**Six-axis arc welding robot arm with wire feeder, spool holder and torch**

**Who needs it and why**
- Job shops that weld steel frames and brackets in small batches. They run their own cells and pay for every repair.
- They want one floor-mounted arm that reaches a whole fixture, and wear parts that their own fitter can change.

**Targets**
- Payload 6 kg at full reach; wrist moments of 12, 12 and 6 N m on the last three axes.
- Reach at least 1.3 m, from the waist axis to the wrist centre.
- Waist travel at least 280 degrees.
- At least 150 deg/s on the three main axes and 250 deg/s on the wrist axes.
- Repeatability 0.1 mm.
- Welding current 300 A.
- At most 200 kg with its welding equipment, for the shops' hoists.
- Torch cable changed in 30 minutes with hand tools.
- The arm stays put when power fails, and knows its position after four weeks switched off.

**Must fit**
- The site's 20 mm steel floor plate, with M16 threads on a 320 mm square.
- Tool face to ISO 9409-1-40-4-M6.
- Wire spools of 300 x 100 mm, bore 52 mm, 15 kg; wire 0.8 to 1.2 mm.
- A 220 V servo cabinet and a welding source, both supplied separately.

**Environment and safety**
- Indoors, two shifts, with spatter and grinding dust.
- ISO 10218-1: if control fails, the three main axes still come to a mechanical stop.
- A torch that touches a clamp must stop the arm, not wreck it.

**Business**
- 400 arms a year.
- Works cost at most EUR 9,000, without cabinet and source.
- We are a machine builder with our own machine shop. Tooling for the whole arm may cost EUR 50,000, and two fitters with one hoist must assemble it.

---

**The shoulder decides the weight of everything**

The worst static case is the arm stretched level with 6 kg on it. The 12 N m wrist moment puts the load's centre about 200 mm beyond the wrist centre. I allow 17 kg for the upper arm, 25 for the elbow with its feeder, 6 for the forearm and 4 for wrist and torch. The shoulder then carries 9.81 x (17 x 0.30 + 25 x 0.65 + 6 x 1.10 + 4 x 1.30 + 6 x 1.47) = 412 N m. The torch is in both the 4 and the 6 kg, so the true figure is somewhat lower.

That equals the 412 N m rating of a size 40 cycloidal reducer. A larger unit would cost more and weigh more, so I hold the weight down instead:

- The 15 kg spool goes on the turret. On the elbow it would add 15 x 9.81 x 0.65 = 96 N m.
- The upper arm is aluminium. Its casting weighs about 9 kg; in iron it would gain 15 kg and 44 N m.
- There is no balancer. A counterweight 300 mm behind the shoulder that took half the moment would weigh 70 kg and bring the robot to about 232 kg, over the limit. A gas spring would be one more wear part for the owner.

**Reach from three lengths**

The shoulder stands 170 mm ahead of the waist axis, the upper arm is 613 mm long, and the wrist centre lies 640 mm along a forearm that is offset by 155 mm. Stretched, that is 170 + 613 + 658.5 = 1,441.5 mm.

The turret has one cheek, not a fork. A fork needs a second bearing and a second bore in line. The reducers have their own angular contact main bearings, so the arm bolts straight to the output. It runs beside the cheek, and the elbow housing brings the forearm back into the waist's plane.

**Six drives, few kinds**

| Axis | Motor and ratio | Rated torque | Top speed |
|---|---|---|---|
| Waist, shoulder | 2 kW, 121:1 | 412 N m | 175 deg/s |
| Elbow | 750 W, 121:1 | 167 N m | 185 deg/s |
| Roll | 200 W, 80:1 | 34 N m | 330 deg/s |
| Bend | 100 W, 80:1 | 17 N m | 360 deg/s |
| Twist | 100 W, 50:1 | 7 N m | 600 deg/s |

Waist and shoulder use the same type of motor and reducer, which saves the owner a spare. The motor gives 6.4 x 121 = 774 N m before losses, so the reducer sets the rating. At 175 deg/s it turns at 175 x 121 / 6 = 3,530 rpm, under its 4,500 limit.

With the forearm level, the elbow lifts about 9.81 x (6 x 0.84 + 4 x 0.68 + 6 x 0.47) = 104 N m; the rest of its 167 is for the feeder's overhang when the forearm tilts. At the bend the motor is the limit: 0.32 x 80 x 0.7 = 17.9 N m.

Strain wave units with crossed roller bearings suit the wrist, because they are short and have almost no backlash.

**Wrist motors in the wrist head**

Both 100 W motors could sit in the elbow and drive through concentric shafts. That moves 1.4 kg back by about half a metre and saves some 7 N m at the shoulder, but adds two long hollow shafts with their bearings and gears. The price aim rules it out.

The motors lie side by side across the head, with their axes 42 mm apart, and face opposite ways. One belt drives the bend unit. The other drives a shaft on the bend axis and a mitre pair to the twist unit. The price is coupling: the twist motor must also turn whenever the wrist bends.

**The torch cable stays outside**

A cable through the wrist looks tidier, but the sleeve is 37 mm across and the roll unit's bore is 21 mm. Larger hollow units would break the cost aim, and the owner would have to open the arm for a worn cable. So the cable arches from the feeder to the torch, held by a plug at one end and a nut at the other. At a bend radius of about 110 mm it remains a wear part.

The feeder rides on the elbow, which keeps this cable short. Its case stands on insulators.

**Iron below, aluminium above**

At 400 a year, the seven aluminium castings alone would need seven pressure dies, far beyond EUR 50,000. Sand patterns cost far less, and cores make the closed hollow links that a die can't. They ask for draft, rounded edges and 3 mm of stock on machined faces.

- The base is grey iron. It is stiff and cheap, and its weight does no harm on the floor.
- The turret is ductile iron, since its lugs take the shoulder's stop blows.
- The four links above the turret are A356, heat treated to T6.

At its neck the upper arm is about 101 x 73 mm with 7 mm walls. Even the shoulder's full peak of 1,029 N m would give a plain box of that size only 1,029,000 / 60,000 = 17 MPa, so stiffness should govern, not strength. Two windows in its side carry the core; the stress at their edges and its fatigue have to be worked out before release.

Most brackets and the feeder's housing are laser-cut sheet, which needs no tools. Shafts and flanges are turned.

**Stops that fail cheaply**

Waist, shoulder and elbow each meet a polyurethane buffer two degrees past their range. At the waist a 20 mm peg under the turret hits it at 205 mm radius, so the peak torque gives 1,029 / 0.205 = 5.0 kN. That acts 62 mm below the socket: 5,000 x 62 / 768 = 404 MPa.

The peg is 42CrMo4, tempered soft enough to bend at roughly 14 kN. An overrun at full speed should then cost a peg and not a turret.

To the rear, the spool holder limits the shoulder. From about 67 degrees back, the elbow's cover can touch the wire's guide arm. The rear buffer acts 81 mm from the shoulder's axis, so when squeezed to half its 22 mm it yields 11 / 81 = 0.136 rad, or 8 degrees. It therefore meets the arm at 57 degrees and halts it at 65. That leaves a range of 55 degrees back, where the bare arm could have 75. But at 175 deg/s the stretched arm carries about 182 J: to stop it in 11 mm takes 182 / 0.011 = 16.5 kN on average, more than the 12.7 kN set for the lug.

**Cables that roll and twist**

Two 26 mm bundles enter through the base: the motor harness, and the welding bundle with current, gas and control. Each lies in a rolling loop round the pedestal, so waist travel never pulls on it. They leave at the turret's rear and climb the far side of the arm in clips.

The wrist motors' leads run through the hollow roll shaft inside a guide tube. About 590 mm of them is free to twist. Cable made for 360 degrees a metre takes 0.59 x 360 = 212 degrees there; the roll needs 180.

**Assembly and repair**

The waist is built with the base on a stand, because six M12 screws reach its reducer from below. Only then is the base anchored. Shoulder drive and upper arm follow, then the elbow as a bench-built unit, forearm, wrist, torch, feeder and spool holder. Cables are laid before the covers that hide them go on.

Pilots centre each link and pins clock it, so a link that was taken off returns to its place on the reducer. Reducers have grease nipples or come as greased units. The wrist leads part at a connector in the elbow for a change of the roll belt. The weak point is the waist reducer: to change it, the owner must unbolt the robot from the floor. The buyer has yet to say whether that suits the shops' own fitters.

**Check against the brief**

- Payload 6 kg at full reach: to be tested. The estimate uses all of the shoulder's 412 N m, so the links must be weighed.
- Wrist moments: met; 34, 17 and 7 N m rated for 12, 12 and 6.
- Reach: met, 1,441.5 mm for 1,300.
- Waist travel: met, 330 degrees for 280.
- Speeds: met; slowest main axis 175 deg/s for 150, slowest wrist axis 330 deg/s for 250.
- Repeatability: to be tested.
- 300 A: connectors and torch cable are rated at least 350 A; heating of the torch and of the bundled 50 mm2 lead to be tested.
- Mass: met by estimate, 162 kg of 200; to be weighed.
- Torch cable in 30 minutes: to be tested.
- Power failure: every motor has a spring brake, and the shoulder's must be rated for 412 / 121 = 3.4 N m; holding to be tested.
- Four weeks off: met with fresh cells. The encoders draw 1 mA, so one 2.4 Ah cell lasts 100 days, and there are two.
- Floor, tool face, spool, wire and 220 V: met, with holes on a 320 mm square, four M6 on a 40 mm circle, a 50 mm hub 103 mm long, a feed unit for 0.8 to 1.2 mm and 220 V motors. The M16 x 50 screws use the plate's full 20 mm.
- Spatter and dust: the main reducers are sealed and the cast covers gasketed, but the 2 mm gap under the turret is open and needs a wiper ring, which isn't in the model yet; to be tested.
- Two shifts: not shown; the reducers' life has to be worked out from the duty cycle.
- Mechanical stops: partly missed. All three axes have buffers, and the shoulder's rear one, squeezed to half, keeps the elbow's cover off the spool holder. But with the elbow bent, the welding equipment can still touch spool holder or turret before shoulder and elbow reach their buffers. These contacts depend on shoulder and elbow angle together, so fixed lugs would cost range, and only the controller prevents them. This stays open: feeder and spool holder must move apart, or the buyer must accept the controller's limits, and that answer isn't in yet. The waist peg holds peak torque; full-speed overruns, and how far they squeeze the shoulder's rear buffer, are to be tested. Before that, the shoulder needs longer buffers and stronger lugs, and the energy at waist and elbow has to be worked out.
- Torch contact: a collision sensor opens the stop circuit; to be tested.
- Works cost: not costed. Shared drives, bought reducers with their own bearings, the outside torch cable and sand castings serve it.
- Tooling: not costed; sand patterns and laser-cut sheet serve it. Both costs are due before release.
- Assembly by two fitters: to be tested.

The joint ranges are the bare arm's, but for the shoulder's 55 degrees back, which allow for the spool holder. The controller is given narrower limits, by shoulder and elbow angle together, where feeder, torch or cable would touch.

design.py (build123d, millimetres) builds the pieces and their assembly, and ends with product, the parts list, where each made piece names the folder of its shop programs. Its other words: bodies: what moves as one, the first standing still; joins: how the copies of a body hold; joints: a tree, each at 0 in the pose drawn; stops: copies that meet at the end of a range; couples: gears, screws, belts and cables; cables: drawn only; order: each copy with the way it comes from, and how far; show: about six seconds of the product at work; stands: false if it is held, hung or bolted down; mounted: what a wall, door or bench holds; yearly: how many are made in a year; spec: the ratings, loads, sizes and flows of such a product; drives: what moves each axis; tools: tool points with their payload; tolerances: datums, sizes and fits that matter, by piece. Part 1 of 5:

FILE: design.py
"""Six-axis arc welding robot, 6 kg, with wire feeder, spool holder and torch."""
import math
from bisect import bisect
from functools import cache
from itertools import accumulate
from types import SimpleNamespace as Sizes

from build123d import *


# ---- Axes, and the pose
SHOULDER_OFFSET, SHOULDER_HEIGHT = 170, 497
ARM_LENGTH, ELBOW_OFFSET, FOREARM_LENGTH = 613, 155, 640
WAIST_TURN, ARM_LEAN, FOREARM_RISE, WRIST_BEND = 68, 32.5, 22, 72

# ---- Shop sizes
STOCK, DRAFT, LEAD_IN, BLEND = 3, 1.2, 0.5, 3
EDGE_BREAK = 0.3  # cut edges that a hand meets are chamfered or tumbled; they are drawn sharp
PITCH = {3: 0.5, 4: 0.7, 5: 0.8, 6: 1, 8: 1.25, 10: 1.5, 12: 1.75, 16: 2}
CLEAR = {3: 3.4, 4: 4.5, 5: 5.5, 6: 6.6, 8: 9, 10: 11, 12: 13.5, 16: 18}
CORE = {3: 2.5, 4: 3.3, 5: 4.2, 6: 5, 8: 6.8, 10: 8.5, 12: 10.2, 16: 14}
HEAD = {3: (5.5, 2.5), 4: (7, 3), 5: (8.5, 4), 6: (10, 5), 8: (13, 6), 10: (16, 8), 12: (18, 10), 16: (24, 14)}  # ISO 4762: head, key
DRILL_POINT = 0.3  # of the diameter, at 118 degrees
SLIP, GRIP = 0.04, 0.02  # play of a spigot, taken off the shaft; interference of a dowel
BEARING_GRIP, SMALL_BEARING_GRIP = 0.01, 0.006  # interference of a bearing's ring
CLINCH = (5.4, 7.9)  # self-clinching nut M4: shank, body
WIDE_SLIP = 0.15  # play of the widest spigots, and of the hardened peg
LINK_DOWEL, SMALL_DOWEL = Sizes(d=8, length=24), Sizes(d=4, length=12)  # each link is clocked to its reducer
FLANGE_DOWEL = Sizes(d=3, length=6)  # its round half is as long as the tool flange's web is thick
DOWEL_POSITION = 0.02  # the zone of a pilot and of the round dowel beside it
DIAMOND = Sizes(land=0.25, waist=0.75, play=0.02)  # a relieved pin's head: land and narrow side as parts of the diameter
GAUGE_HOLE, GASKET = (4, 3), 0.5  # diameter and depth of a zero mark; under the cast covers
BUFFER = Sizes(d=30, high=22, m=8, stud=10)  # two on each of the three main axes

# ---- Bought drives
MAIN_MOTOR = Sizes(square=130, length=176, body=140, flange=12, spigot=110, lip=5, circle=145, m=8, screws=4, shaft=22, reach=55, key=6, end=6)
ELBOW_MOTOR = Sizes(square=80, length=135, body=98, flange=8, spigot=70, lip=3, circle=90, m=5, screws=4, shaft=19, reach=35, key=6, end=5)
ROLL_MOTOR = Sizes(square=60, length=110, body=84, flange=6, spigot=50, lip=3, circle=70, m=4, screws=4, shaft=14, reach=30, key=0, end=0)
WRIST_MOTOR = Sizes(square=40, length=94, body=72, flange=5, spigot=30, lip=2.5, circle=46, m=4, screws=2, shaft=8, reach=25, key=0, end=0)
MOTOR_SOCKETS = ((108, 65, 30), (158, 50, 22))  # power and encoder: from the flange, from the axis, thread
# Cycloidal reducers, from the output face toward the motor
MAIN_GEAR = Sizes(length=76, body=160, rim=190, front=24, back=50, circle=175, m=8, screws=16, output=130, out_circle=90, out_m=12, gap=98, sleeve=35, seal=52, pinion=18, motor=MAIN_MOTOR)
ELBOW_GEAR = Sizes(length=65, body=124, rim=145, front=20, back=40, circle=135, m=6, screws=16, output=100, out_circle=66, out_m=10, gap=84, sleeve=30, seal=47, pinion=22, motor=ELBOW_MOTOR)
# Strain wave units, from the seat toward the output
ROLL_GEAR = Sizes(rim=95, flange=(0, 8), circle=84, screws=12, back=(74, -25), front=(74, 18), output=62, face=22, out_circle=46, out_m=4, out_screws=8, dowel=SMALL_DOWEL, dowel_at=23, shaft=30, end=-45, bore=21)
BEND_GEAR = Sizes(rim=71, flange=(-4, 0), circle=64, screws=8, back=(24, -6), front=(58, 20), output=46, face=23, out_circle=32, out_m=4, out_screws=6, dowel=SMALL_DOWEL, dowel_at=16, shaft=8, end=-16, bore=0)
TWIST_GEAR = Sizes(rim=70, flange=(0, 8), circle=62, screws=8, back=(48, -4), front=(66, 28), output=30, face=31, out_circle=18, out_m=3, out_screws=8, dowel=FLANGE_DOWEL, dowel_at=10.8, shaft=8, end=-39, bore=0)
BELT_PITCH, FLAT = 3, 0.5
ROLL_BELT = Sizes(teeth=48, width=9, centres=69)
BEND_BELT = Sizes(teeth=24, width=6, centres=132)
TWIST_BELT = Sizes(teeth=24, width=6, centres=174)
ROLL_BEARING, WRIST_BEARING, CROSS_BEARING = (30, 42, 7), (25, 37, 7), (8, 16, 5)
MITRE_TEETH, MITRE_BACK, MITRE_SCREW = 20, 21, 16.5  # module 1

# ---- Base: the connector box lies toward +x
FOOT, FOOT_HEIGHT, FOOT_PAD, FOOT_RELIEF, ANCHOR_PITCH = 370, 30, 70, 4, 320
FLOOR_PLATE = 20  # the site's tapped steel plate, which takes the anchors and is no part of the robot; heights count from its top
DRUM, DRUM_HEIGHT, CHANNEL_FLOOR = 342, 194, 62
CHANNEL_PLATE = 14  # the channel's floor carries the pedestal, and with it the whole arm
PEDESTAL_TOP, PEDESTAL_PLATE, PILOT = 160, 25, 4
NECK_END, NECK_WIDTH, NECK_HEIGHT = 228, 144, 160
BOX_END, BOX_WIDTH, BOX_BOTTOM, BOX_WALL, BOX_FLOOR, PLATE = 318, 200, 12, 5, 8, 3
STOP_RADIUS, STOP_WIDTH, STOP_HEIGHT = 205, 36, 178
BASE_SOCKETS = ((-56, 114, 52), (4, 118, 28), (62, 118, 36), (33, 142, 12))  # motors, encoders, welding, grease: y, z, size in the plate
POWER_SOCKET = Sizes(flange=63.5, thick=3.2, pitch=49.2, front=57, reach=23, rear=16)  # MS3102, shell 36
LOOP_LOW, LOOP_HIGH, LOOP_CLIP_ANGLE, ROLLING_LOOP = 142, 147, 45, 270  # radii of the waist loops' two runs; degrees that a loop lies round
SHELF = Sizes(inner=118, outer=158, half_angle=48, posts=125, post_angle=20, high=150)
BOARD, BOARD_THICKNESS, BOARD_HOLES, BOARD_AT, BATTERY_AT, EARTH_AT, STANDOFF = (80, 44), 1.6, (72, 36), (-40, 56), (48, 56), (-10, 88), 10
NAMEPLATE, NAMEPLATE_AT = (100, 76, 0.8), 92

# ---- Turret
RING, RING_BOTTOM, RING_TOP = 350, 196, 260
CHEEK_RADIUS, CHEEK_NEAR, CHEEK_FAR = 104, 35, 55
WELL_TOP, WELL_SIDE, WELL_REAR, WELL_WALL = 366, 112, 135, 9
WELL_FLARE = ((246, 30), (278, 12), (310, 4), (342, 1), (374, 0), (406, 0))  # height, flare
WELL_STEP, SKIRT_CEILING = Sizes(x=-69, top=400, side=64), 248  # the well's wall steps up toward the cheek
LUMP_END, LUMP_WIDTH, LUMP_BOTTOM, LUMP_TOP = 224, 140, 200, 276
GLAND = Sizes(window=(92, 46), plate=(128, 64), screws=(108, 28), span=22, groove=34, rim=42)  # the harness passes with its plugs on
PEG_SEAT, PEG_LENGTH, PEG_SIZE, PEG_SHANK, PEG_GROOVE = 240, 70, 20, 48, 30  # shank and groove
PEG_WALL = 7  # the peg's boss runs on inside the cheek, so that an overrun bends the peg and spares the turret
ZERO_HEIGHT, ZERO_RECESS = 212, (18, 28, 6)  # the waist's zero mark; its boss is cored out from inside the skirt
TURRET_CLIPS = (36, 320)
SHOULDER_STOPS = ((-137, -75, 104, 98), (57, 64, 104, -107))  # the arm's angle; where its side meets the buffer, and the buffer's heading
WAIST_FLANGE, WAIST_CIRCLE, WAIST_BOSS, WAIST_STEP = 232, 212, 184, 74
NIPPLE_RADIUS = 73

# ---- Upper arm: along it, front, rear, near face, far face, fullness, parting
ARM_FACE, ARM_PILOT, ARM_PARTING, ARM_WALL, ARM_WEB, ARM_PAD = 75, 3, 102, 7, 25, 152
ARM_ROWS = [(*row, 6, ARM_PARTING) for row in (
    (-84, -84, 84, 77, 126), (12, -84, 84, 77, 128), (70, -79, 73, 76, 136), (150, -69, 53, 75, 146), (280, -63, 47, 75, 148),
    (440, -58, 43, 75, 148), (520, -59, 52, 76, 146), (600, -69, 69, 77, 138), (682, -69, 69, 77, 136))]
ARM_MIDDLE, ARM_WINDOWS, ARM_WINDOW, ARM_CLIPS = -8, (250, 418), (56, 76), (190, 340)
ROOT_PAD, ROOT_BLOCK, ROOT_BLOCK_AT, HEAD_PAD = 66, (34, 22), (-54, 60, 110), 68  # near faces of the pads; the block on the one at the root
FRONT_PAD = Sizes(face=-69, root=-54, span=(392, 446))
PAD_HOLES = ((-59, 60, 113), (-33, 68, 488), (24, 68, 488))
HARNESS, CLIP_SPAN, CLIP_TAB = 26, 15, 10

# ---- Elbow housing, about the elbow axis: the forearm points to -x
ELBOW_OUTLINE = [(-84, 230, 14), (-84, 45, 40), (-48, -72, 48), (88, -72, 72), (88, 230, 14)]
ELBOW_RIM, ELBOW_FAR, ELBOW_TOP, ELBOW_REAR, ELBOW_WALL, ELBOW_HUB = 66, 65, 227, 91, 6.5, 160
HOUSING, HOUSING_END, ROLL_SEAT, ROLL_BEARING_AT = 130, -266, -248, -85
ACCESS_AT, ACCESS, ACCESS_DROP = -200, (116, 68), 68
REAR_WINDOW, REAR_PLATE, REAR_CIRCLE = 80, 110, 96
# Stops and harness entry lie in the quarter of the far side that the upper arm never sweeps
ELBOW_STOPS, ELBOW_BUFFER_AT = ((-85, -60.3, 533, 83), (172, 49, 504, -80)), 84  # as for the shoulder
ENTRY = Sizes(x=-130, y=68, z=162, hole=34, screws=56, flange=(72, 44), high=34)
LEAD_WAY, COUPLING, WRIST_LEAD = (30, 52, 142, 178), (20, 56), 7  # the leads' way into the motor room; the wrist's in-line connector
COVER_FACE, COVER_WALL, COVER_SEAT, DOME_FACE = 88, 4.5, 74, 150
COVER_SCREWS = ((-71, 76), (75, 76), (-71, 168), (75, 168))
DOME_ROOT = [(-62, 62, 58), (-62, -66, 58), (83, -66, 66), (83, 62, 8)]
DOME_TOP = [(-42, 42, 39), (-42, -46, 39), (54, -46, 42), (54, 42, 8)]
ROLL_MOTOR_FACE, ROLL_MOTOR_SIDE, ROLL_BELT_AT, BRACKET_SHEET = -42, 48, -57, 4
ROLL_MOTOR_HEIGHT = ELBOW_OFFSET - math.sqrt(ROLL_BELT.centres**2 - ROLL_MOTOR_SIDE**2)
BRACKET_SPAN, BRACKET_FOOT, BRACKET_SCREWS = (46, 138), 34, ((-18, 58), (20, 58))

# ---- Forearm and wrist
COLLAR, COLLAR_BACK, COLLAR_FRONT, COLLAR_CIRCLE, HUB, HUB_FRONT = 126, -267, -297, 106, 116, -282
TUBE, TUBE_BORE, GUIDE_TUBE, GUIDE_WALL, GUIDE_END = 87, 70, 19, 1, -40
HEAD_BACK, HEAD_RADIUS, HEAD_SIDE, SLOT_END, SLOT, SLOT_EDGE = -436, 46, 48, -538, 75, 1
MOTOR_ROOM, MOTOR_WINDOW, TIE_ANCHOR = (-531, -443), 56, Sizes(x=-458, side=12, high=7)
LID_FRONT, LID_REAR, LID_STEP, LID_WALL, LID_SEAT = 67, 78, (-556, -530), 3.5, 59
LID_SCREWS = [(x, side * z) for x, z in ((-660, 36), (-554, 39), (-449, 37)) for side in (1, -1)]
BEND_SEAT, WRIST_BELT_AT, MOTOR_PLATE, MOTOR_PLATE_SCREWS = 46, 57.5, 4, 33
BARREL, BARREL_SIDE, NOSE, NOSE_END = 80, 36.5, 72, -48
CARRIER = Sizes(inner=22, ring=25, seat=28, flange=33, shoulder=39, outer=50, spigot=42, rim=57, circle=50)
WRIST_SEAL, WRIST_SEAL_AT, GREASE_SINK = (28, 37, 4), 34.5, 8
INPUT_COLLAR, GEAR_SHIM = (12, -6), 0.5  # the twist unit's input has a collar, which backs the mitre gear
TOOL_FLANGE = Sizes(rim=50, circle=40, recess=25, deep=9, back=29, face=43)  # ISO 9409-1-40-4-M6, from the twist unit's seat; 6 of the recess stay clear over the screw heads
FLANGE_CAP = Sizes(bore=8, grip=0.08, high=2.5, wall=0.75)  # DIN 443: it keeps the grease in at the twist unit's open centre
ADAPTER, TORCH_LEG, TORCH_LEG_SEAT = 15, 14, 7.5

# ---- Torch, along its axis from the cable's cuff
TORCH_AT, TORCH_TILT, TORCH_DROP, TORCH_BRACKET_WIDTH, TORCH_ARM = (-181, 145), 8, 31, 44, 17
CUFF_SPAN, CLAMP_SPAN, CLAMP_BORE, SHANK = (-18, 8), (28, 56), 36, 32
INSULATOR_COLLAR, TORCH_PIN = (46, 4), Sizes(d=6, length=20, deep=5.5)
INSULATOR_PLAY = 0.3  # on each side of the clamp: the pin places the torch, and the cable nut seats on brass
SENSOR_SPAN, BOOT_END, BLOCK_SPAN, TORCH_HEAD = (82, 124), 150, (166, 196), 42
SOCKET = Sizes(d=16, deep=16, collar=44, thick=5, key=14, key_out=3, lug=18.5)  # in torch body and neck block, for the sensor's spigots
NECK = Sizes(d=18, wall=4, start=186, first=35, radius=80, angle=40, second=36, socket=10, m=12, thread=15, collar=8)
NOZZLE_THREAD, NOZZLE_SEAT = 14, 17.6

# ---- Wire feeder, on the forearm's axis
FEEDER_X, FEEDER_Y, FEEDER_Z, CASE_SHEET = (-84, 194), (-100, 55), (100, 306), 2
FEEDER_PLATE, FEEDER_SPLIT, PARTITION_AT, CASE_LIP = 5, -48, -18, 24
TAIL_WIDTH, TAIL_END, TAIL_DROP, TAIL_ANGLE = 70, 270, 44, 45
WIRE_LINE, FEED_UNIT_AT, LATCH_AT = (-55, 228), 40, (66, 160)
WING_SPAN, WING_FLANGE, WING_SCREWS = (200, 292), 28, (215, 277)  # the partition braces both end walls
HINGES_AT, HINGE = (-20, 130), Sizes(side=40, leaf=5, barrel=11, pin=5, split=24.8, pitch=25)
LATCH_SIZES = Sizes(thread=16, flats=14, deep=12, square=6, cam=2, reach=46)
FEEDER_FEET = [(x, y) for x in (-60, 165) for y in (-62, 38)]
FEEDER_SOCKETS = ((-62, 128, 24), (-2, 180, 16), (30, 130, 12))  # welding current, control, gas: y, z, thread

# ---- Spool holder
SPOOL_AT, SPOOL_PLATE, GUIDE_SHEET = (202, 432), 6, 4
SPOOL_SCREWS = [(x, z) for x in (-2, 38) for z in (278, 336)]
GUIDE_END_AT, GUIDE_TURN, GUIDE_WIDTH, GUIDE_REACH = (386, 646), 27, 36, 122
GUARD, GUARD_DEPTH, GUARD_WALL, GUARD_DRAFT, GUARD_GAP, GUARD_LIP = 368, 122, 1.95, 3, (-62, 42), 12  # the wall is what is left of 4 mm sheet
SPINDLE, SPOOL_HUB, SPOOL_DISC, SPOOL_LENGTH, KNOB = 20, 50, 135, 103, 86  # hub for a 300 x 100 spool with a 52 bore
DRIVE_PIN = 44.5  # from the axis, as on a spool S 300 to ISO 544
SPINDLE_COLLAR, HUB_START, SPRING_SEAT, HUB_END, BRAKE_SPRING = 8, 10, 84, 136, Sizes(outer=22, wire=2.5, coils=8, free=60, fitted=47)
SPINDLE_FLATS = Sizes(across=16.8, width=12, at=44)  # a 17 spanner holds the spindle while its fixing nut is tightened
FELT_WEAR, HUB_PLAY = 4, 1  # how far the hub can follow its lining, and lift off it

X, Y, Z = Vector(1, 0, 0), Vector(0, 1, 0), Vector(0, 0, 1)
UP, DOWN = (Align.CENTER, Align.CENTER, Align.MIN), (Align.CENTER, Align.CENTER, Align.MAX)
HERE, OVER = Location(), Rot(180, 0, 0)


# ======== Places

def spot(x, y, z, axis=Z):
    """A place whose z points along the axis."""
    return Plane((x, y, z), x_dir=Y if abs(axis.X) > 0.5 else X, z_dir=axis).location


def polar(radius, angle):
    return radius * math.cos(math.radians(angle)), radius * math.sin(math.radians(angle))


def ring(place, circle, count, start=None):
    start = 180 / count if start is None else start
    return [place * Pos(*polar(circle / 2, start + 360 * k / count)) for k in range(count)]


def grid(place, width, height):
    return [place * Pos(a * width / 2, b * height / 2) for a in (-1, 1) for b in (-1, 1)]


def lifted(places, by):
    return [place * Pos(0, 0, by) for place in places]


def within(frame, places):
    return [frame * place for place in places]


# The links, on the floor plate
SITE = Pos(0, 0, FLOOR_PLATE)
BASE = Rot(0, 0, WAIST_TURN)
ARM = Pos(-SHOULDER_OFFSET, 0, SHOULDER_HEIGHT) * Rot(0, ARM_LEAN, 0)
ELBOW = ARM * Pos(0, 0, ARM_LENGTH) * Rot(0, FOREARM_RISE - ARM_LEAN, 0)
FOREARM = ELBOW * Pos(0, 0, ELBOW_OFFSET)
WRIST = FOREARM * Pos(-FOREARM_LENGTH, 0, 0) * Rot(0, -WRIST_BEND, 0)
# The drives and the equipment, each in the link that carries it
WAIST_DRIVE = spot(0, 0, PEDESTAL_TOP)
SHOULDER_DRIVE = spot(-SHOULDER_OFFSET, ARM_FACE, SHOULDER_HEIGHT, -Y)
ELBOW_DRIVE = spot(0, ARM_FACE, 0, -Y)
ROLL_DRIVE = spot(ROLL_SEAT, 0, 0, -X)
BEND_DRIVE = spot(-FOREARM_LENGTH, -BEND_SEAT, 0, Y)
TWIST_DRIVE = spot(NOSE_END, 0, 0, -X)
TORCH = Pos(TORCH_AT[0], 0, TORCH_AT[1]) * Rot(0, -TORCH_TILT, 0) * spot(0, 0, 0, -X)  # its y points at the wrist
SPOOL = spot(SPOOL_AT[0], -WELL_SIDE - SPOOL_PLATE, SPOOL_AT[1], -Y)


# ======== Sketches and bodies

def outline(corners):
    """A face through corners (x, y) or (x, y, radius)."""
    points, runs = [Vector(c[0], c[1]) for c in corners], []
    for k, corner in enumerate(corners):
        here, radius = points[k], corner[2] if len(corner) > 2 else 0
        back, on = (points[k - 1] - here).normalized(), (points[(k + 1) % len(points)] - here).normalized()
        half = math.radians(back.get_angle(on)) / 2
        reach = radius / math.tan(half)
        crown = here + (back + on).normalized() * (radius / math.sin(half) - radius) if radius else None
        runs.append((here + back * reach, crown, here + on * reach))
    edges = []
    for (start, crown, end), (following, _, _) in zip(runs, runs[1:] + runs[:1]):
        if crown is not None:
            edges.append(Edge.make_three_point_arc(start, crown, end))
        if (following - end).length > 1e-6:
            edges.append(Edge.make_line(end, following))
    face = Face(Wire(edges))
    return face if face.normal_at().Z > 0 else -face


def inset(corners, by):
    """The corners of a convex outline that runs counter-clockwise, moved inward."""
    moved = []
    for k, corner in enumerate(corners):
        here = Vector(*corner[:2])
        back, on = ((Vector(*corners[j % len(corners)][:2]) - here).normalized() for j in (k - 1, k + 1))
        point = here + (back + on).normalized() * (by / math.sin(math.radians(back.get_angle(on)) / 2))
        moved.append((point.X, point.Y, max(corner[2] - by, 3)))
    return moved


def oblong(x0, x1, y0, y1, radius=0):
    return [(x0, y0, radius), (x1, y0, radius), (x1, y1, radius), (x0, y1, radius)]


def centred(width, height, radius=0, x=0, y=0):
    return oblong(x - width / 2, x + width / 2, y - height / 2, y + height / 2, radius)


def disc(diameter, x=0, y=0):
    return Face(Wire.make_circle(diameter / 2, Plane((x, y, 0))))


def drafted(face, plane, up, down=0, edge=0, draft=DRAFT):
    """A face drawn out of the parting plane to both sides, with draft and rounded ends."""
    with BuildPart() as block:
        for side, amount in ((plane * face, up), (-(plane * face), down)):
            if amount:
                extrude(side, amount, taper=draft)
        if edge:
            ends = block.faces().sort_by(Axis(plane.origin, plane.z_dir))
            fillet([e for end, amount in ((ends[-1], up), (ends[0], down)) if amount for e in end.edges()], edge)
    return block.part


def prism(corners, plane, reach=400):
    with BuildPart() as block:
        extrude(plane * outline(corners), reach, both=True)
    return block.part


def barrel(diameter, start, end, parting, across=0):
    """A cylinder along the parting plane's x, with draft on its ends."""
    with BuildPart() as body:
        add(drafted(outline(oblong(start, end, across - diameter, across + diameter)), parting, diameter, diameter))
        with Locations(parting.location * Pos((start + end) / 2, across)):
            Cylinder(diameter / 2, end - start + 2, rotation=(0, 90, 0), mode=Mode.INTERSECT)
    return body.part


def revolved(corners, place=HERE):
    """A body of revolution about the place's z, through corners (radius, z) or (radius, z, fillet)."""
    with BuildPart() as body:
        revolve(Plane.XZ * outline(corners), Axis.Z)
    return body.part.moved(place)


def stepped(start, outside, inside=()):
    """A turned section. outside, inside: (diameter, to z) from the start on. Every free corner is chamfered."""
    def side(steps):
        tops = [start, *(z for _, z in steps)]
        tapers = [0, *(0 < abs(a[0] - b[0]) < 0.2 for a, b in zip(steps, steps[1:]))]  # where only the fit changes
        return [point for (d, z), low, taper in zip(steps, tops, tapers) for point in ((d / 2, low + taper), (d / 2, z))]
    points, section = side(outside) + side(inside or [(0, outside[-1][1])])[::-1], []
    for k, point in enumerate(points):
        here = Vector(*point)
        back, on = Vector(*points[k - 1]) - here, Vector(*points[(k + 1) % len(points)]) - here
        if point[0] > 0 and on.cross(back).Z > 0 and on.dot(back) == 0:
            size = min(LEAD_IN, back.length * 0.3, on.length * 0.3)
            section += [(round(v.X, 3), round(v.Y, 3)) for v in (here + back.normalized() * size, here + on.normalized() * size)]
        else:
            section.append(point)
    return section


def section(x, y0, y1, z0, z1, n, mid, slope):
    """The outline across X at x: y0 to y1 wide at height mid, z0 to z1 high; n is 2 for an ellipse, 6 nearly square."""
    y, half, edges = (y0 + y1) / 2, (y1 - y0) / 2, []
    for high in (z1 - mid, z0 - mid):
        lean = min(slope * abs(high), 0.6 * half)
        turns = [k * math.pi / 400 for k in range(401)]
        rise = [abs(math.sin(t)) ** (2 / n) if 0 < k < 400 else 0 for k, t in enumerate(turns)]
        fine = [Vector(x, y + (half - lean * r) * math.copysign(abs(math.cos(t)) ** (2 / n), math.cos(t)), mid + high * r) for t, r in zip(turns, rise)]
        run = [0, *accumulate((b - a).length for a, b in zip(fine, fine[1:]))]
        spots = [(bisect(run, s := run[-1] * k / 12) - 1, s) for k in range(1, 12)]
        points = [fine[0], *(fine[i] + (fine[i + 1] - fine[i]) * ((s - run[i]) / (run[i + 1] - run[i])) for i, s in spots), fine[-1]]
        ways = [Vector(0, -lean, way * high).normalized() * (run[-1] / 12) for way in (1, -1)]
        edges.append(Edge.make_spline(points, ways, parameters=list(range(13)), scale=False))
    return Wire(edges)


def barrel_end(row, depth):
    """Rows that close an end as a barrel about Z."""
    x, y0, y1, z0, z1, n, mid = row
    y, rows = (y0 + y1) / 2, []
    for f in (0.12, 0.2, 0.3, 0.4, 0.5, 0.6, 0.7, 0.8, 0.87, 0.93, 0.97, 0.99, 1):
        high = 1 - (1 - f) ** 4 * 1.3
        rows.append((x + depth * (1 - math.sqrt(1 - f * f)), y + (y0 - y) * f, y + (y1 - y) * f, mid + (z0 - mid) * high, mid + (z1 - mid) * high, n, mid))
    return rows


def even(rows, count=40):
    """Rows at even steps, on curves that pass through the given ones and never overshoot them."""
    steps = [math.hypot(b[0] - a[0], max(abs(v - u) for u, v in zip(a[1:5], b[1:5]))) for a, b in zip(rows, rows[1:])]
    rates = [[(v - u) / h for u, v in zip(a, b)] for a, b, h in zip(rows, rows[1:], steps)]
    slopes = [rates[0], *([2 * p * q / (p + q) if p * q > 0 else 0 for p, q in zip(a, b)] for a, b in zip(rates, rates[1:])), rates[-1]]
    out = []
    for i in range(count):
        s, k = i * sum(steps) / (count - 1), 0
        while k < len(steps) - 1 and s > steps[k]:
            s, k = s - steps[k], k + 1
        t, h = s / steps[k], steps[k]
        out.append([(1 + 2 * t) * (1 - t) ** 2 * a + t * (1 - t) ** 2 * h * p + t * t * (3 - 2 * t) * b + t * t * (t - 1) * h * q
                    for a, b, p, q in zip(rows[k], rows[k + 1], slopes[k], slopes[k + 1])])
    return out


def lofted(rows, plane, count=40):
    """A smooth solid along the plane's X through rows, with draft from the parting."""
    rows = even(rows, count)
    near = [(rows[max(k - 1, 0)], rows[min(k + 1, len(rows) - 1)]) for k in range(len(rows))]
    steep = [min(math.hypot(1, max(abs(b[1] - a[1]), abs(b[2] - a[2])) / (b[0] - a[0])), 4) for a, b in near]
    return Solid.make_loft([plane * section(*row, math.tan(math.radians(1.5)) * s) for row, s in zip(rows, steep)])


def stop_lug(seat, root, length, half=BUFFER.d / 2 + 4):
    """A lug behind a buffer's seat, drawn toward +y from the level of its root."""
    high = seat.position.Y - root
    grown = high * math.tan(math.radians(DRAFT))
    return drafted(outline(oblong(-half - grown, half + grown, -grown, length, 5)), Plane(seat * Pos(0, -high, 0) * Rot(-90, 0, 0)), high + BUFFER.d / 2 + 3, edge=2)


def folded(path, thickness, radius):
    """The edge view of bent sheet: the path is one face, and the metal lies to its left."""
    points, one, other = [Vector(*p) for p in path], [], []
    for k, here in enumerate(points):
        before, after = ((b - a).normalized() for a, b in (points[max(k - 1, 0):][:2], points[min(k, len(points) - 2):][:2]))
        across = Z.cross(before + after).normalized()
        far = here + across * (thickness / across.dot(Z.cross(before)))
        turn = before.cross(after).Z
        radii = (0, 0) if abs(turn) < 1e-6 else (radius + thickness, radius) if turn > 0 else (radius, radius + thickness)
        one.append((here.X, here.Y, radii[0]))
        other.append((far.X, far.Y, radii[1]))
    return one + other[::-1]


# ======== Machined features: each cuts the piece that is being built, and is noted for its program

machined = []


def note(kind, what, places, **sizes):
    machined.append(Sizes(kind=kind, what=what, places=places, **sizes))


def turn(what, section):
    note("turn", what, [HERE], section=section)
    revolve(Plane.XZ * outline(section), Axis.Z)


def groove(what, diameter, start, end):
    note("groove", what, [HERE], diameter=diameter, start=start, end=end)
    revolve(Plane.XZ * outline(oblong(diameter / 2, diameter / 2 + 2, start, end)), Axis.Z, mode=Mode.SUBTRACT)


def thread(what, diameter, pitch, start, end, inside=False):
    """On the piece's axis, from its free end on."""
    note("thread", what, [HERE], diameter=diameter, pitch=pitch, start=start, end=end, inside=inside)
    if inside:
        hollow([Pos(0, 0, max(start, end))], diameter, abs(end - start))


def profile(what, plane, corners, low, high):
    """A milled outline, from low to high along the plane's z."""
    note("profile", what, [plane.location], corners=corners, low=low, high=high)
    extrude(plane.offset(low) * outline(corners), high - low)


def hollow(places, diameter, depth):
    with Locations(*places):
        Cylinder(diameter / 2, depth, align=DOWN, mode=Mode.SUBTRACT)


def skim(what, place, width, height, stock=STOCK + 2):
    """An open face, flat at the place."""
    note("skim", what, [place], width=width, height=height, stock=stock)
    with Locations(place):
        Box(width, height, stock, align=UP, mode=Mode.SUBTRACT)


def pocket(what, place, width, height, depth, radius=11):
    note("pocket", what, [place], width=width, height=height, depth=depth, radius=radius)
    extrude(place * outline(centred(width, height, radius)), -depth, mode=Mode.SUBTRACT)


def spot_face(what, places, diameter, depth):
    note("seat", what, places, steps=[(diameter, depth)], lead_in=0, cored=0)
    hollow(places, diameter, depth)


def seat(what, place, *steps, cored=0):
    """Bores (diameter, depth) one behind the other, each with its lead-in."""
    note("seat", what, [place], steps=steps, lead_in=LEAD_IN, cored=cored)
    corners, top = [(0, 0)], 0
    for diameter, depth in steps:
        corners += [(diameter / 2 + LEAD_IN, -top), (diameter / 2, -top - LEAD_IN), (diameter / 2, -depth)]
        top = depth
    add(revolved([*corners, (0, -top)], place), mode=Mode.SUBTRACT)


def back_face(what, place, inner, outer, stock=STOCK + 1):
    """A ring face that looks away from the spindle; the place's z points at the spindle."""
    note("back face", what, [place], inner=inner, outer=outer, stock=stock)
    add(revolved(oblong(inner / 2, outer / 2 + 2, -stock, 0), place), mode=Mode.SUBTRACT)


def slit(what, place, length, width, depth):
    note("slit", what, [place], length=length, width=width, depth=depth)
    with Locations(place):
        Box(length, width, depth, align=DOWN, mode=Mode.SUBTRACT)


def drill(what, places, diameter, depth, reamed=False, blind=False):
    note("ream" if reamed else "drill", what, places, diameter=diameter, depth=depth, blind=blind)
    hollow(places, diameter, depth)
    if blind:
        pilot, deep = (round(diameter - 0.2, 1), depth + 1) if reamed else (diameter, depth)
        point = [(0, 0), (pilot / 2, 0), (pilot / 2, -deep), (0, -deep - DRILL_POINT * pilot)]
        add([revolved(point, place) for place in places], mode=Mode.SUBTRACT)


def line_bore(what, place, diameter, depth):
    """The boring head finishes a roughed hole, in line with the seat before it."""
    note("line bore", what, [place], diameter=diameter, depth=depth)
    hollow([place], diameter, depth)


def zero_mark(*places):
    """At an axis's zero, a gauge with two pins drops into this hole and its mate on the next link."""
    drill("zero mark", lifted(places, 0.5), GAUGE_HOLE[0], GAUGE_HOLE[1] + 0.5, blind=True)


def tap(what, places, m, depth, through=False, pilot=0):
    pilot = pilot or depth + (0 if through else 2 * PITCH[m])
    note("tap", what, places, m=m, depth=depth, pilot=pilot, through=through)
    hollow(places, m, depth)
    if not through:
        hollow(places, CORE[m], pilot)


# ======== Screw patterns: each place lies on the face that is tapped, and looks toward the head

def case_holes(gear, drive):
    return ring(drive * Pos(0, 0, gear.back) * OVER, gear.circle, gear.screws)


def carrier_holes(gear, drive):
    return ring(drive * OVER, gear.out_circle, 6)


def carrier_dowel(gear, drive):
    return drive * OVER * Pos(gear.out_circle / 2, 0)


def output_dowel(gear, drive):
    return drive * Pos(gear.dowel_at, 0, gear.face)


def clip_reach(size):
    return size / 2 + CLIP_TAB


def buffer_seat(axis, angle, x, z, heading):
    """A buffer that stands here meets the upper arm's side at x, z when the arm is at this angle."""
    return axis * Rot(0, angle, 0) * Pos(x, 0, z) * Rot(0, heading, 0) * Pos(0, 0, -BUFFER.high)


def on_draft(seats):
    return [seat * Rot(-DRAFT, 0, 0) for seat in seats]


def motor_holes(motor, face):
    return ring(face, motor.circle, motor.screws, 45)


def unit_holes(gear, place):
    return ring(place, gear.circle, gear.screws)


def output_holes(gear, drive):
    return ring(drive * Pos(0, 0, gear.face), gear.out_circle, gear.out_screws)


def drive_seats(gear):
    """From the case's flange on: its spigot and the shaft seal."""
    floor = gear.length + 1 - gear.back
    return (gear.body, floor), (gear.seal, floor + 7), (gear.sleeve + 5, gear.gap - gear.back - gear.motor.lip)


ANCHORS = grid(spot(0, 0, FOOT_HEIGHT - 3), ANCHOR_PITCH, ANCHOR_PITCH)
DRAINS = ring(spot(0, 0, CHANNEL_FLOOR), 220, 8)
BUFFERS = [spot(STOP_RADIUS, side * STOP_WIDTH / 2, STOP_HEIGHT, Y * side) for side in (1, -1)]
SHOULDER_BUFFERS = [buffer_seat(Pos(-SHOULDER_OFFSET, ARM_PARTING, SHOULDER_HEIGHT), *stop) for stop in SHOULDER_STOPS]
ELBOW_BUFFERS = [buffer_seat(Pos(0, ELBOW_BUFFER_AT, 0), -angle, x, z - ARM_LENGTH, heading) for angle, x, z, heading in ELBOW_STOPS]
CLIP_REACH = clip_reach(HARNESS)
FLOOR_CLIP_HOLES = [Rot(0, 0, side * LOOP_CLIP_ANGLE) * Pos(LOOP_LOW - CLIP_REACH, 0, CHANNEL_FLOOR) * Rot(0, 0, 180) for side in (1, -1)]
SKIRT_CLIP_HOLES = [Rot(0, 0, side * LOOP_CLIP_ANGLE) * Pos(LOOP_HIGH - CLIP_REACH, 0, SKIRT_CEILING) * Rot(0, 180, 0) for side in (1, -1)]
SHELF_POSTS = [Pos(*polar(SHELF.posts, k * SHELF.post_angle), CHANNEL_FLOOR) for k in (-1, 0, 1)]
WAIST_INLET = spot(0, 0, PEDESTAL_TOP - PEDESTAL_PLATE, -Z)
GLAND_FACE = spot(LUMP_END - STOCK, 0, (LUMP_BOTTOM + LUMP_TOP) / 2, X)
GLAND_HOLES, GROMMETS = grid(GLAND_FACE, *GLAND.screws), [GLAND_FACE * Pos(side * GLAND.span, 0) for side in (-1, 1)]
BOX_HOLES = grid(spot(NECK_END, 0, 100, X), 126, 80)
BOX_FACE = spot(BOX_END, 0, 0, X)
BOX_MIDDLE = (BOX_BOTTOM + NECK_HEIGHT) / 2
PLATE_HOLES = grid(BOX_FACE * Pos(0, BOX_MIDDLE), BOX_WIDTH - 20, NECK_HEIGHT - BOX_BOTTOM - 20)
STANDOFF_HOLES = grid(BOX_FACE * Pos(*BOARD_AT), *BOARD_HOLES)
BATTERY_HOLES = [BOX_FACE * Pos(BATTERY_AT[0] + x, BATTERY_AT[1]) for x in (-20, 20)]
EARTH_HOLE = BOX_FACE * Pos(*EARTH_AT)
POWER_SOCKET_HOLES = grid(BOX_FACE * Pos(*BASE_SOCKETS[0][:2], PLATE), POWER_SOCKET.pitch, POWER_SOCKET.pitch)
WAIST_HOLES = ring(WAIST_DRIVE * Pos(0, 0, WAIST_STEP) * OVER, WAIST_CIRCLE, 8)
MAIN_MOTOR_FACE, ELBOW_MOTOR_FACE = Pos(0, 0, MAIN_GEAR.gap), ELBOW_DRIVE * Pos(0, 0, ELBOW_GEAR.gap)
SHOULDER_NIPPLE, WAIST_OUTLET = (MAIN_MOTOR_FACE * Pos(*polar(NIPPLE_RADIUS, angle)) for angle in (90, 270))
ELBOW_NIPPLE, ELBOW_INLET = spot(-112, 1, 48, -X), spot(-24, ARM_FACE - ELBOW_GEAR.length - 1, 48, Y)
PEG = spot(-STOP_RADIUS, 0, PEG_SEAT, -Z)
PEG_SCREW = spot(-STOP_RADIUS - 18, 0, PEG_SEAT + PEG_GROOVE, -X)
TURRET_CLIP_HOLES = [spot(TURRET_CLIPS[0], WELL_SIDE, TURRET_CLIPS[1], Y) * Rot(0, 0, side) * Pos(CLIP_SPAN + CLIP_REACH, 0) for side in (90, 270)]
SPOOL_HOLES = [spot(x, -WELL_SIDE, z, -Y) for x, z in SPOOL_SCREWS]
ARM_ROOT, ARM_HEAD = spot(0, ARM_FACE, 0, -Y), spot(0, ARM_FACE, ARM_LENGTH, -Y)
HUB_FLOORS = [hub * OVER * Pos(0, 0, ARM_WEB) for hub in (ARM_ROOT, ARM_HEAD)]
CLIP_HOLES = [spot(ARM_MIDDLE, ARM_PAD, z, Y) * Rot(0, 0, side) * Pos(CLIP_SPAN + CLIP_REACH, 0) for z in ARM_CLIPS for side in (0, 180)]
COVER_HOLES = [spot(x, -ELBOW_RIM, z, -Y) for x, z in COVER_SCREWS]
EQUIPMENT_HOLES = [spot(x, ELBOW_FAR, z, Y) for z in (101, 171) for x in (-20, 40)]
LEAD_CLIP_HOLES = [hole * Pos(0, 0, -7) * OVER * Rot(0, 0, 90) for hole in EQUIPMENT_HOLES[2:]]  # the upper two, from inside
ENTRY_FACE = spot(ENTRY.x, ENTRY.y, ENTRY.z, Y)
ENTRY_HOLES = [Pos(side * ENTRY.screws / 2, 0) for side in (1, -1)]
REAR_FACE = spot(ELBOW_REAR, 0, ELBOW_OFFSET, X)
REAR_HOLES = ring(REAR_FACE, REAR_CIRCLE, 4)
ACCESS_FACE = spot(ACCESS_AT, 0, ELBOW_OFFSET - ACCESS_DROP, -Z)
ACCESS_HOLES = [ACCESS_FACE * Pos(k * (ACCESS[0] - 12) / 2, side * (ACCESS[1] - 12) / 2) for k in (-1, 0, 1) for side in (-1, 1)]
BRACKET_HOLES = [ELBOW_MOTOR_FACE * Pos(x, z) for x, z in BRACKET_SCREWS]
ROLL_MOTOR_AT = spot(ROLL_MOTOR_FACE, -ROLL_MOTOR_SIDE, ROLL_MOTOR_HEIGHT, X)
FEEDER_FACE = spot(2, 0, ELBOW_TOP)
FEEDER_HOLES = grid(FEEDER_FACE, 110, 26)


def collar_holes(place):
    """In pairs, where a straight driver passes the wrist head."""
    return ring(place, COLLAR_CIRCLE, 4, -8) + ring(place, COLLAR_CIRCLE, 4, 8)


COLLAR_HOLES = collar_holes(spot(HUB_FRONT, 0, 0, -X))
COLLAR_DOWEL = Pos(*polar(COLLAR_CIRCLE / 2, 45), ROLL_SEAT - HUB_FRONT)
ANCHOR_HOLE = spot(TIE_ANCHOR.x, 0, HEAD_RADIUS)
WRIST_PORTS = [spot(0, 0, side * (BARREL / 2 - GREASE_SINK), Z * side) for side in (1, -1)]  # grease in, grease out
SIDES = (HERE, OVER)  # the near and the far side of the wrist head are alike
LID_HOLES = [spot(x, -HEAD_SIDE, z, -Y) for x, z in LID_SCREWS]
BEND_FLANGE = spot(-FOREARM_LENGTH, -BEND_SEAT, 0, -Y)
WRIST_PLATES = [side * spot(belt.centres - FOREARM_LENGTH, -HEAD_SIDE, 0, -Y) for side, belt in zip(SIDES, (BEND_BELT, TWIST_BELT))]
PLATE_SLOTS = [Pos(0, side * MOTOR_PLATE_SCREWS) for side in (1, -1)]
CARRIER_HOLES = ring(Pos(0, 0, CARRIER.seat), CARRIER.circle, 4)
CROSS_SHAFT = spot(0, 0, 0, Y)
TOOL_HOLES = ring(Pos(0, 0, TOOL_FLANGE.face), TOOL_FLANGE.circle, 4)
DOWEL_HOLE = Pos(0, TOOL_FLANGE.circle / 2, TOOL_FLANGE.face)
CLAMP_FOOT = spot(0, TORCH_DROP, sum(CLAMP_SPAN) / 2, Y)
CLAMP_ACROSS, CLAMP_ALONG = 14, 9
CLAMP_HOLES, CLAMP_DOWELS = ([CLAMP_FOOT * Pos(side * CLAMP_ACROSS, side * along) for side in (-1, 1)] for along in (0, CLAMP_ALONG))
CLAMP_DIAGONAL = Rot(0, 0, math.degrees(math.atan2(CLAMP_ALONG, CLAMP_ACROSS)))  # from the round dowel to the diamond one
PINCH_HOLE = spot(1, -24.5, sum(CLAMP_SPAN) / 2, -X)
SENSOR_SEATS = [Pos(0, 0, SENSOR_SPAN[0]), Pos(0, 0, BLOCK_SPAN[0]) * OVER]  # the faces of torch body and neck block; the next three lie in each
LUG_HOLE, SPIGOT_SCREW, SPIGOT_KEY = spot(-SOCKET.lug, 0, -11, -X), spot(TORCH_HEAD / 2, 0, -SOCKET.deep / 2, X), Pos(0, SOCKET.key)
NUT_END = CLAMP_SPAN[0] - INSULATOR_COLLAR[1]
NUT_SCREW = spot(-18.5, 0, NUT_END - 7, -X)
NECK_TIP = Pos(0, NECK.radius, NECK.start + NECK.first) * Rot(-NECK.angle, 0, 0) * Pos(0, -NECK.radius, NECK.second)
TORCH_TIP = NECK_TIP * Pos(0, 0, NECK.collar)
ROLL_LINE = Plane((ROLL_BELT_AT, 0, ELBOW_OFFSET), x_dir=(0, -ROLL_MOTOR_SIDE, ROLL_MOTOR_HEIGHT - ELBOW_OFFSET), z_dir=-X).location
ROLL_PULLEY = ROLL_LINE * Rot(0, 0, -45)  # its set screw faces the opening
ROLL_SHAFT = ROLL_PULLEY * Rot(0, 180, 0) * Pos(0, 0, -ROLL_BELT_AT)  # its z is the housing's x
SLEEVE_SCREWS = [spot(0, 21, ROLL_SEAT + 37, Y), spot(21, 0, ROLL_SEAT + 37, X)]
WRIST_LINES = [side * spot(-FOREARM_LENGTH, -WRIST_BELT_AT, 0, -Y) for side in SIDES]
FEEDER_DECK = ELBOW_TOP - ELBOW_OFFSET
TAIL_SLOPE = Pos(TAIL_END, 0, FEEDER_DECK) * Rot(0, TAIL_ANGLE, 0)
CASE_FRONT, CASE_REAR = spot(FEEDER_X[0], *WIRE_LINE, -X), spot(FEEDER_X[1], *WIRE_LINE, X)
CASE_SOCKETS = [spot(FEEDER_X[1], y, z, X) for y, z, _ in FEEDER_SOCKETS]
FLOOR_HOLES = [spot(x, PARTITION_AT + 16, FEEDER_Z[0] + CASE_SHEET) for x in (-30, 135)]
HINGES = [Pos(x, FEEDER_SPLIT, FEEDER_Z[1]) * Rot(0, 0, -90) for x in HINGES_AT]  # the pin lies along their y, the fixed leaf toward their -x
HOOD_HOLES, DOOR_HOLES = ([hinge * Pos(side * HINGE.pitch / 2, end * HINGE.pitch / 2) for hinge in HINGES for end in (1, -1)] for side in (-1, 1))
WING_HOLES = [[spot(x + way * CASE_SHEET, PARTITION_AT + 17, z, X * -way) for z in WING_SCREWS] for x, way in zip(FEEDER_X, (1, -1))]
LIP_HOLES = [spot(x, FEEDER_Y[1] - CASE_SHEET, FEEDER_Z[0] + 15, Y) for x in (-40, 150)]
FEED_UNIT = spot(FEED_UNIT_AT, PARTITION_AT, WIRE_LINE[1], -Y)
FEED_HOLES = grid(OVER, 96, 66)
LATCH = spot(LATCH_AT[0], FEEDER_Y[0], LATCH_AT[1], -Y)
GUIDE_HOLES = [SPOOL * Pos(x, -38) for x in (-30, 12)]
GUARD_HOLES = [Pos(*polar(62, angle)) for angle in (215, 275)]
GUIDE_BEND = Pos(GUIDE_END_AT[0], -WELL_SIDE, GUIDE_END_AT[1]) * Rot(0, GUIDE_TURN, 0)  # its z leaves the tab
GUIDE_EYE = GUIDE_BEND * Pos(0, -GUIDE_REACH)


# ======== Castings. Each has a body with its stock, and a room that runs out into the core's prints

FOOT_PLANE = Plane.XY.offset(-STOCK)


@cache
def base_body():
    top, crown = DRUM_HEIGHT + STOCK, PEDESTAL_TOP + PILOT + STOCK
    with BuildPart() as base:
        add(drafted(outline(centred(FOOT, FOOT, 22)), FOOT_PLANE, FOOT_HEIGHT + STOCK, edge=4))
        add(revolved([(0, 10), (DRUM / 2 + 5, 10), (DRUM / 2 + 4.5, FOOT_HEIGHT - 1), (DRUM / 2, FOOT_HEIGHT + 4, 6), (DRUM / 2 - 3, top), (0, top)]))
        add(drafted(outline(oblong(140, NECK_END + STOCK + 2, -NECK_WIDTH / 2 - 3, NECK_WIDTH / 2 + 3, 6)), FOOT_PLANE, NECK_HEIGHT + STOCK, edge=4))
        fillet([edge for edge in base.edges(Select.NEW) if edge.center().Z > FOOT_HEIGHT - 1], BLEND)
        add(drafted(outline(centred(62, STOP_WIDTH + 4, 6, STOP_RADIUS - 11)), Plane.XY.offset(NECK_HEIGHT - 6), STOP_HEIGHT - NECK_HEIGHT + 6 + BUFFER.d / 2, edge=3))  # stop lug
        # The harness winds in the channel round the pedestal
        add(revolved([(0, crown), (76, crown, 4), (84, CHANNEL_FLOOR, 8), (158, CHANNEL_FLOOR, 8), (161, top + 1), (0, top + 1)]), mode=Mode.SUBTRACT)
    return base.part


@cache
def base_room():
    """Under the channel and the pedestal; it leaves four pads to stand on."""
    under, span = PEDESTAL_TOP - PEDESTAL_PLATE - STOCK, FOOT - 2 * FOOT_PAD
    with BuildPart() as room:
        add(revolved([(0, -STOCK), (162, -STOCK), (160, CHANNEL_FLOOR - CHANNEL_PLATE, 8), (74, CHANNEL_FLOOR - CHANNEL_PLATE, 10), (66, under, 5), (0, under)]))
        add(drafted(outline(oblong(176, NECK_END - 10, -60, 60, 8)), FOOT_PLANE, CHANNEL_FLOOR - 2, edge=5, draft=2))
        for relief in (oblong(-FOOT / 2 - 12, NECK_END - 6, -span / 2, span / 2), centred(span, FOOT + 24)):
            add(drafted(outline(relief), FOOT_PLANE, STOCK + FOOT_RELIEF, draft=20))
    return room.part


@cache
def tunnel_room():
    with BuildPart() as tunnel:
        extrude(Plane.YZ.offset(132) * outline(oblong(-52, 52, CHANNEL_FLOOR + 8, NECK_HEIGHT - 14, 10)), NECK_END - 92)
    return tunnel.part


@cache
def make_base():
    with BuildPart() as base:
        add(base_body())
        add([base_room(), tunnel_room()], mode=Mode.SUBTRACT)
        drill("drains", DRAINS, 9, CHANNEL_PLATE)
        tap("clips and posts of the shelf", FLOOR_CLIP_HOLES + SHELF_POSTS, 6, CHANNEL_PLATE, through=True)
        skim("pads", spot(20, 0, 0, -Z), FOOT + 60, FOOT + 10)
        spot_face("seat of the carrier screws", [spot(0, 0, PEDESTAL_TOP - PEDESTAL_PLATE - STOCK - 1, -Z)], 116, STOCK + 1)
        skim("top of the drum", spot(0, 0, DRUM_HEIGHT), DRUM, DRUM)
        spot_face("top of the pedestal", [spot(0, 0, PEDESTAL_TOP + PILOT + STOCK + 1)], 164, STOCK + 1)
        seat("pilot of the carrier", spot(0, 0, PEDESTAL_TOP + PILOT), (MAIN_GEAR.output, PILOT))
        drill("carrier screws", ring(WAIST_DRIVE, MAIN_GEAR.out_circle, 6), CLEAR[MAIN_GEAR.out_m], PEDESTAL_PLATE)
        drill("dowel", [carrier_dowel(MAIN_GEAR, WAIST_DRIVE) * OVER], LINK_DOWEL.d, PEDESTAL_PLATE, reamed=True)
        tap("grease inlet", [WAIST_INLET], 6, 9)
        drill("grease way", [WAIST_INLET], CORE[6], PEDESTAL_PLATE)
        spot_face("seats of the anchors", lifted(ANCHORS, 4), 36, 4)
        drill("anchors", grid(OVER, ANCHOR_PITCH, ANCHOR_PITCH), CLEAR[16], FOOT_HEIGHT)
        skim("face of the neck", spot(NECK_END, 0, NECK_HEIGHT / 2, X), NECK_WIDTH + 16, NECK_HEIGHT + 10, STOCK + 3)
        tap("connector box", BOX_HOLES, 6, 14)
        spot_face("seats of the buffers", lifted(BUFFERS, 3), BUFFER.d + 2, 3)
        tap("buffers", BUFFERS, BUFFER.m, BUFFER.stud + 1)
        zero_mark(spot(0, -168.5, 182, -Y))
    return base.part


BOX_RIM, BOX_OUTLINE = Plane(BOX_FACE * Pos(0, 0, STOCK)), oblong(-BOX_WIDTH / 2, BOX_WIDTH / 2, BOX_BOTTOM, NECK_HEIGHT, 10)


@cache
def connector_box_body():
    return drafted(outline(BOX_OUTLINE), BOX_RIM, 0, BOX_END - NECK_END + 2 * STOCK)

@cache
def connector_box_room():
    depth = BOX_END - NECK_END + STOCK
    with BuildPart() as room:
        add(drafted(outline(inset(BOX_OUTLINE, BOX_WALL)), BOX_RIM, 0, depth - BOX_FLOOR - 2, edge=3, draft=1.5))
        for hole in PLATE_HOLES:  # a post in each corner
            y, z = hole.position.Y, hole.position.Z
            post = centred(20, 20, 6, y + math.copysign(4, y), z + math.copysign(4, z - BOX_MIDDLE))
            add(drafted(outline(post), BOX_RIM.offset(-depth), depth, draft=1), mode=Mode.SUBTRACT)
    return room.part


@cache
def make_connector_box():
    with BuildPart() as box:
        add(connector_box_body())
        add(connector_box_room(), mode=Mode.SUBTRACT)
        skim("rim", BOX_FACE * Pos(0, BOX_MIDDLE), BOX_WIDTH + 10, NECK_HEIGHT)
        tap("connector plate", PLATE_HOLES, 5, 11)
        spot_face("screw seats", lifted(BOX_HOLES, BOX_FLOOR + 3), 14, 3)
        skim("back", spot(NECK_END, 0, BOX_MIDDLE, -X), BOX_WIDTH + 10, NECK_HEIGHT)
        pocket("cable window", spot(NECK_END, 0, 108, -X), 100, 72, BOX_FLOOR + 3)
        drill("screws", [hole * OVER for hole in BOX_HOLES], CLEAR[6], BOX_FLOOR)
    return box.part


def well_plan(height, flare):
    """The motor well's front sweeps into the cheek, and flares toward the ring."""
    near, front, side = -WELL_SIDE - STOCK, -75 - flare * 0.6, 84 + flare * 0.5
    corners = [(-132 - flare, 3 - CHEEK_NEAR), (-96 - flare, -CHEEK_NEAR - 2, 28), (front, -side, 40), (-28, near, 12), (WELL_REAR + 4, near, 6),
               (WELL_REAR + 4, WELL_SIDE, 12), (-28, WELL_SIDE, 30), (front, side, 24), (-90 - flare, CHEEK_FAR + 2, 16), (-132 - flare, CHEEK_FAR - 3)]
    return Plane.XY.offset(height) * outline(corners)


@cache
def turret_body():
    x, z, r, low = -SHOULDER_OFFSET, SHOULDER_HEIGHT, CHEEK_RADIUS, RING_BOTTOM - STOCK
    cheek = [(x + r, RING_TOP - 14), (x + r, z + r, r), (x - r - 19, z + r, r), (-246, 322, 60), (-208, 256, 12), (-150, RING_TOP - 14)]
    with BuildPart() as well:
        loft([well_plan(height, flare) for height, flare in WELL_FLARE])
        walls = drafted(outline([(-180, RING_TOP - 10), (WELL_REAR, RING_TOP - 10), (WELL_REAR, 312, 12), (74, WELL_TOP, 12), (-180, WELL_TOP)]), Plane.XZ, 130, 130)
        step = drafted(outline(oblong(-170, WELL_STEP.x, WELL_TOP - 20, WELL_STEP.top, 3)), Plane.XZ, WELL_STEP.side, WELL_STEP.side)
        add(walls + step, mode=Mode.INTERSECT)
    with BuildPart() as eye:  # lifting eye
        add(drafted(outline([(-215, 580), (-92, 520), (-82, 652, 24)]), Plane.XZ, 28, 6, edge=3))
        extrude(Plane.XZ.offset(-7) * outline([(-168, 588, 3), (-104, 556, 3), (-100, 627, 10)]), 36, taper=-2, mode=Mode.SUBTRACT)
    with BuildPart() as turret:
        add(revolved([(0, low - 4), (RING / 2, low), (RING / 2, RING_TOP - 2, 7), (0, RING_TOP + 6)]))
        add(well.part)
        add(eye.part)
        add(drafted(outline(cheek), Plane.XZ, CHEEK_NEAR, CHEEK_FAR, edge=4))
        add(drafted(outline(oblong(120, LUMP_END, LUMP_BOTTOM, LUMP_TOP, 8)), Plane.XZ, LUMP_WIDTH / 2, LUMP_WIDTH / 2, edge=5))  # the harness leaves here
        add(drafted(outline(oblong(-STOP_RADIUS - 18, -160, PEG_SEAT - 2, 280, 4)), Plane.XZ, 17, 17, edge=3))  # boss of the stop peg
        # Stop lugs on the far side: a rib backs the forward one, and a web ties the rear one to cheek and well
        forward, back = SHOULDER_BUFFERS
        add([stop_lug(forward, CHEEK_FAR - 5, 32), stop_lug(forward * Pos(0, -4, -20), CHEEK_FAR - 5, 110, 6), stop_lug(back, CHEEK_FAR + 5, 60)])
        add(drafted(outline([(-92, 350, 6), (16, 350, 6), (16, 456, 6), (-20, 456, 6), (-72, 420, 6)]), Plane.XZ.offset(5 - CHEEK_FAR), 0, WELL_SIDE - CHEEK_FAR + 3, edge=2))
        add(drafted(outline(centred(52, 24, 11.5, -62, 232)), Plane.XZ.offset(140), 34, draft=3) & revolved(oblong(0, RING / 2 + 2, RING_BOTTOM, RING_TOP)))  # pad of the maker's mark
        add(drafted(outline([(-14, RING_BOTTOM - 2), (14, RING_BOTTOM - 2), (14, 234, 13), (-14, 234, 13)]), Plane.XZ.offset(RING / 2 - 8), 16, draft=3))  # zero mark
    return turret.part


@cache
def turret_room():
    deck = PEDESTAL_TOP + WAIST_STEP - STOCK
    with BuildPart() as room:
        add(revolved([(0, RING_BOTTOM - 44), (166, RING_BOTTOM - 40), (166, SKIRT_CEILING, 5), (125, SKIRT_CEILING, 4), (120, deck, 3), (88, deck), (88, RING_TOP + 8), (0, RING_TOP + 8)]))
        rear, near, far = WELL_REAR - WELL_WALL - 2, WELL_WALL + 6 - WELL_SIDE, WELL_SIDE - WELL_WALL
        plan = [(-69, -70, 6), (-24, near, 20), (rear, near, 12), (rear, far, 12), (-24, far, 20), (-69, 73, 6)]
        extrude(Plane.XY.offset(RING_TOP + 2) * outline(plan), WELL_TOP - RING_TOP + 22)
        add(drafted(outline([(-69, WELL_TOP + 10, 4), (34, WELL_TOP + 10, 4), (34, 508, 4), (-50, 508, 4), (-69, 460)]), Plane.XZ, 30, 80))  # it forms the inner face of the rear stop lug and its web, clear of the waist motor
        add(drafted(outline(oblong(128, LUMP_END - 10, LUMP_BOTTOM + 10, LUMP_TOP - 10, 6)), Plane.XZ, LUMP_WIDTH / 2 - 9, LUMP_WIDTH / 2 - 9, edge=4))
        add(drafted(outline(centred(*ZERO_RECESS, 0, ZERO_HEIGHT + 2)), Plane.XZ.offset(RING / 2 - 12), 11, edge=3, draft=5))
    return room.part
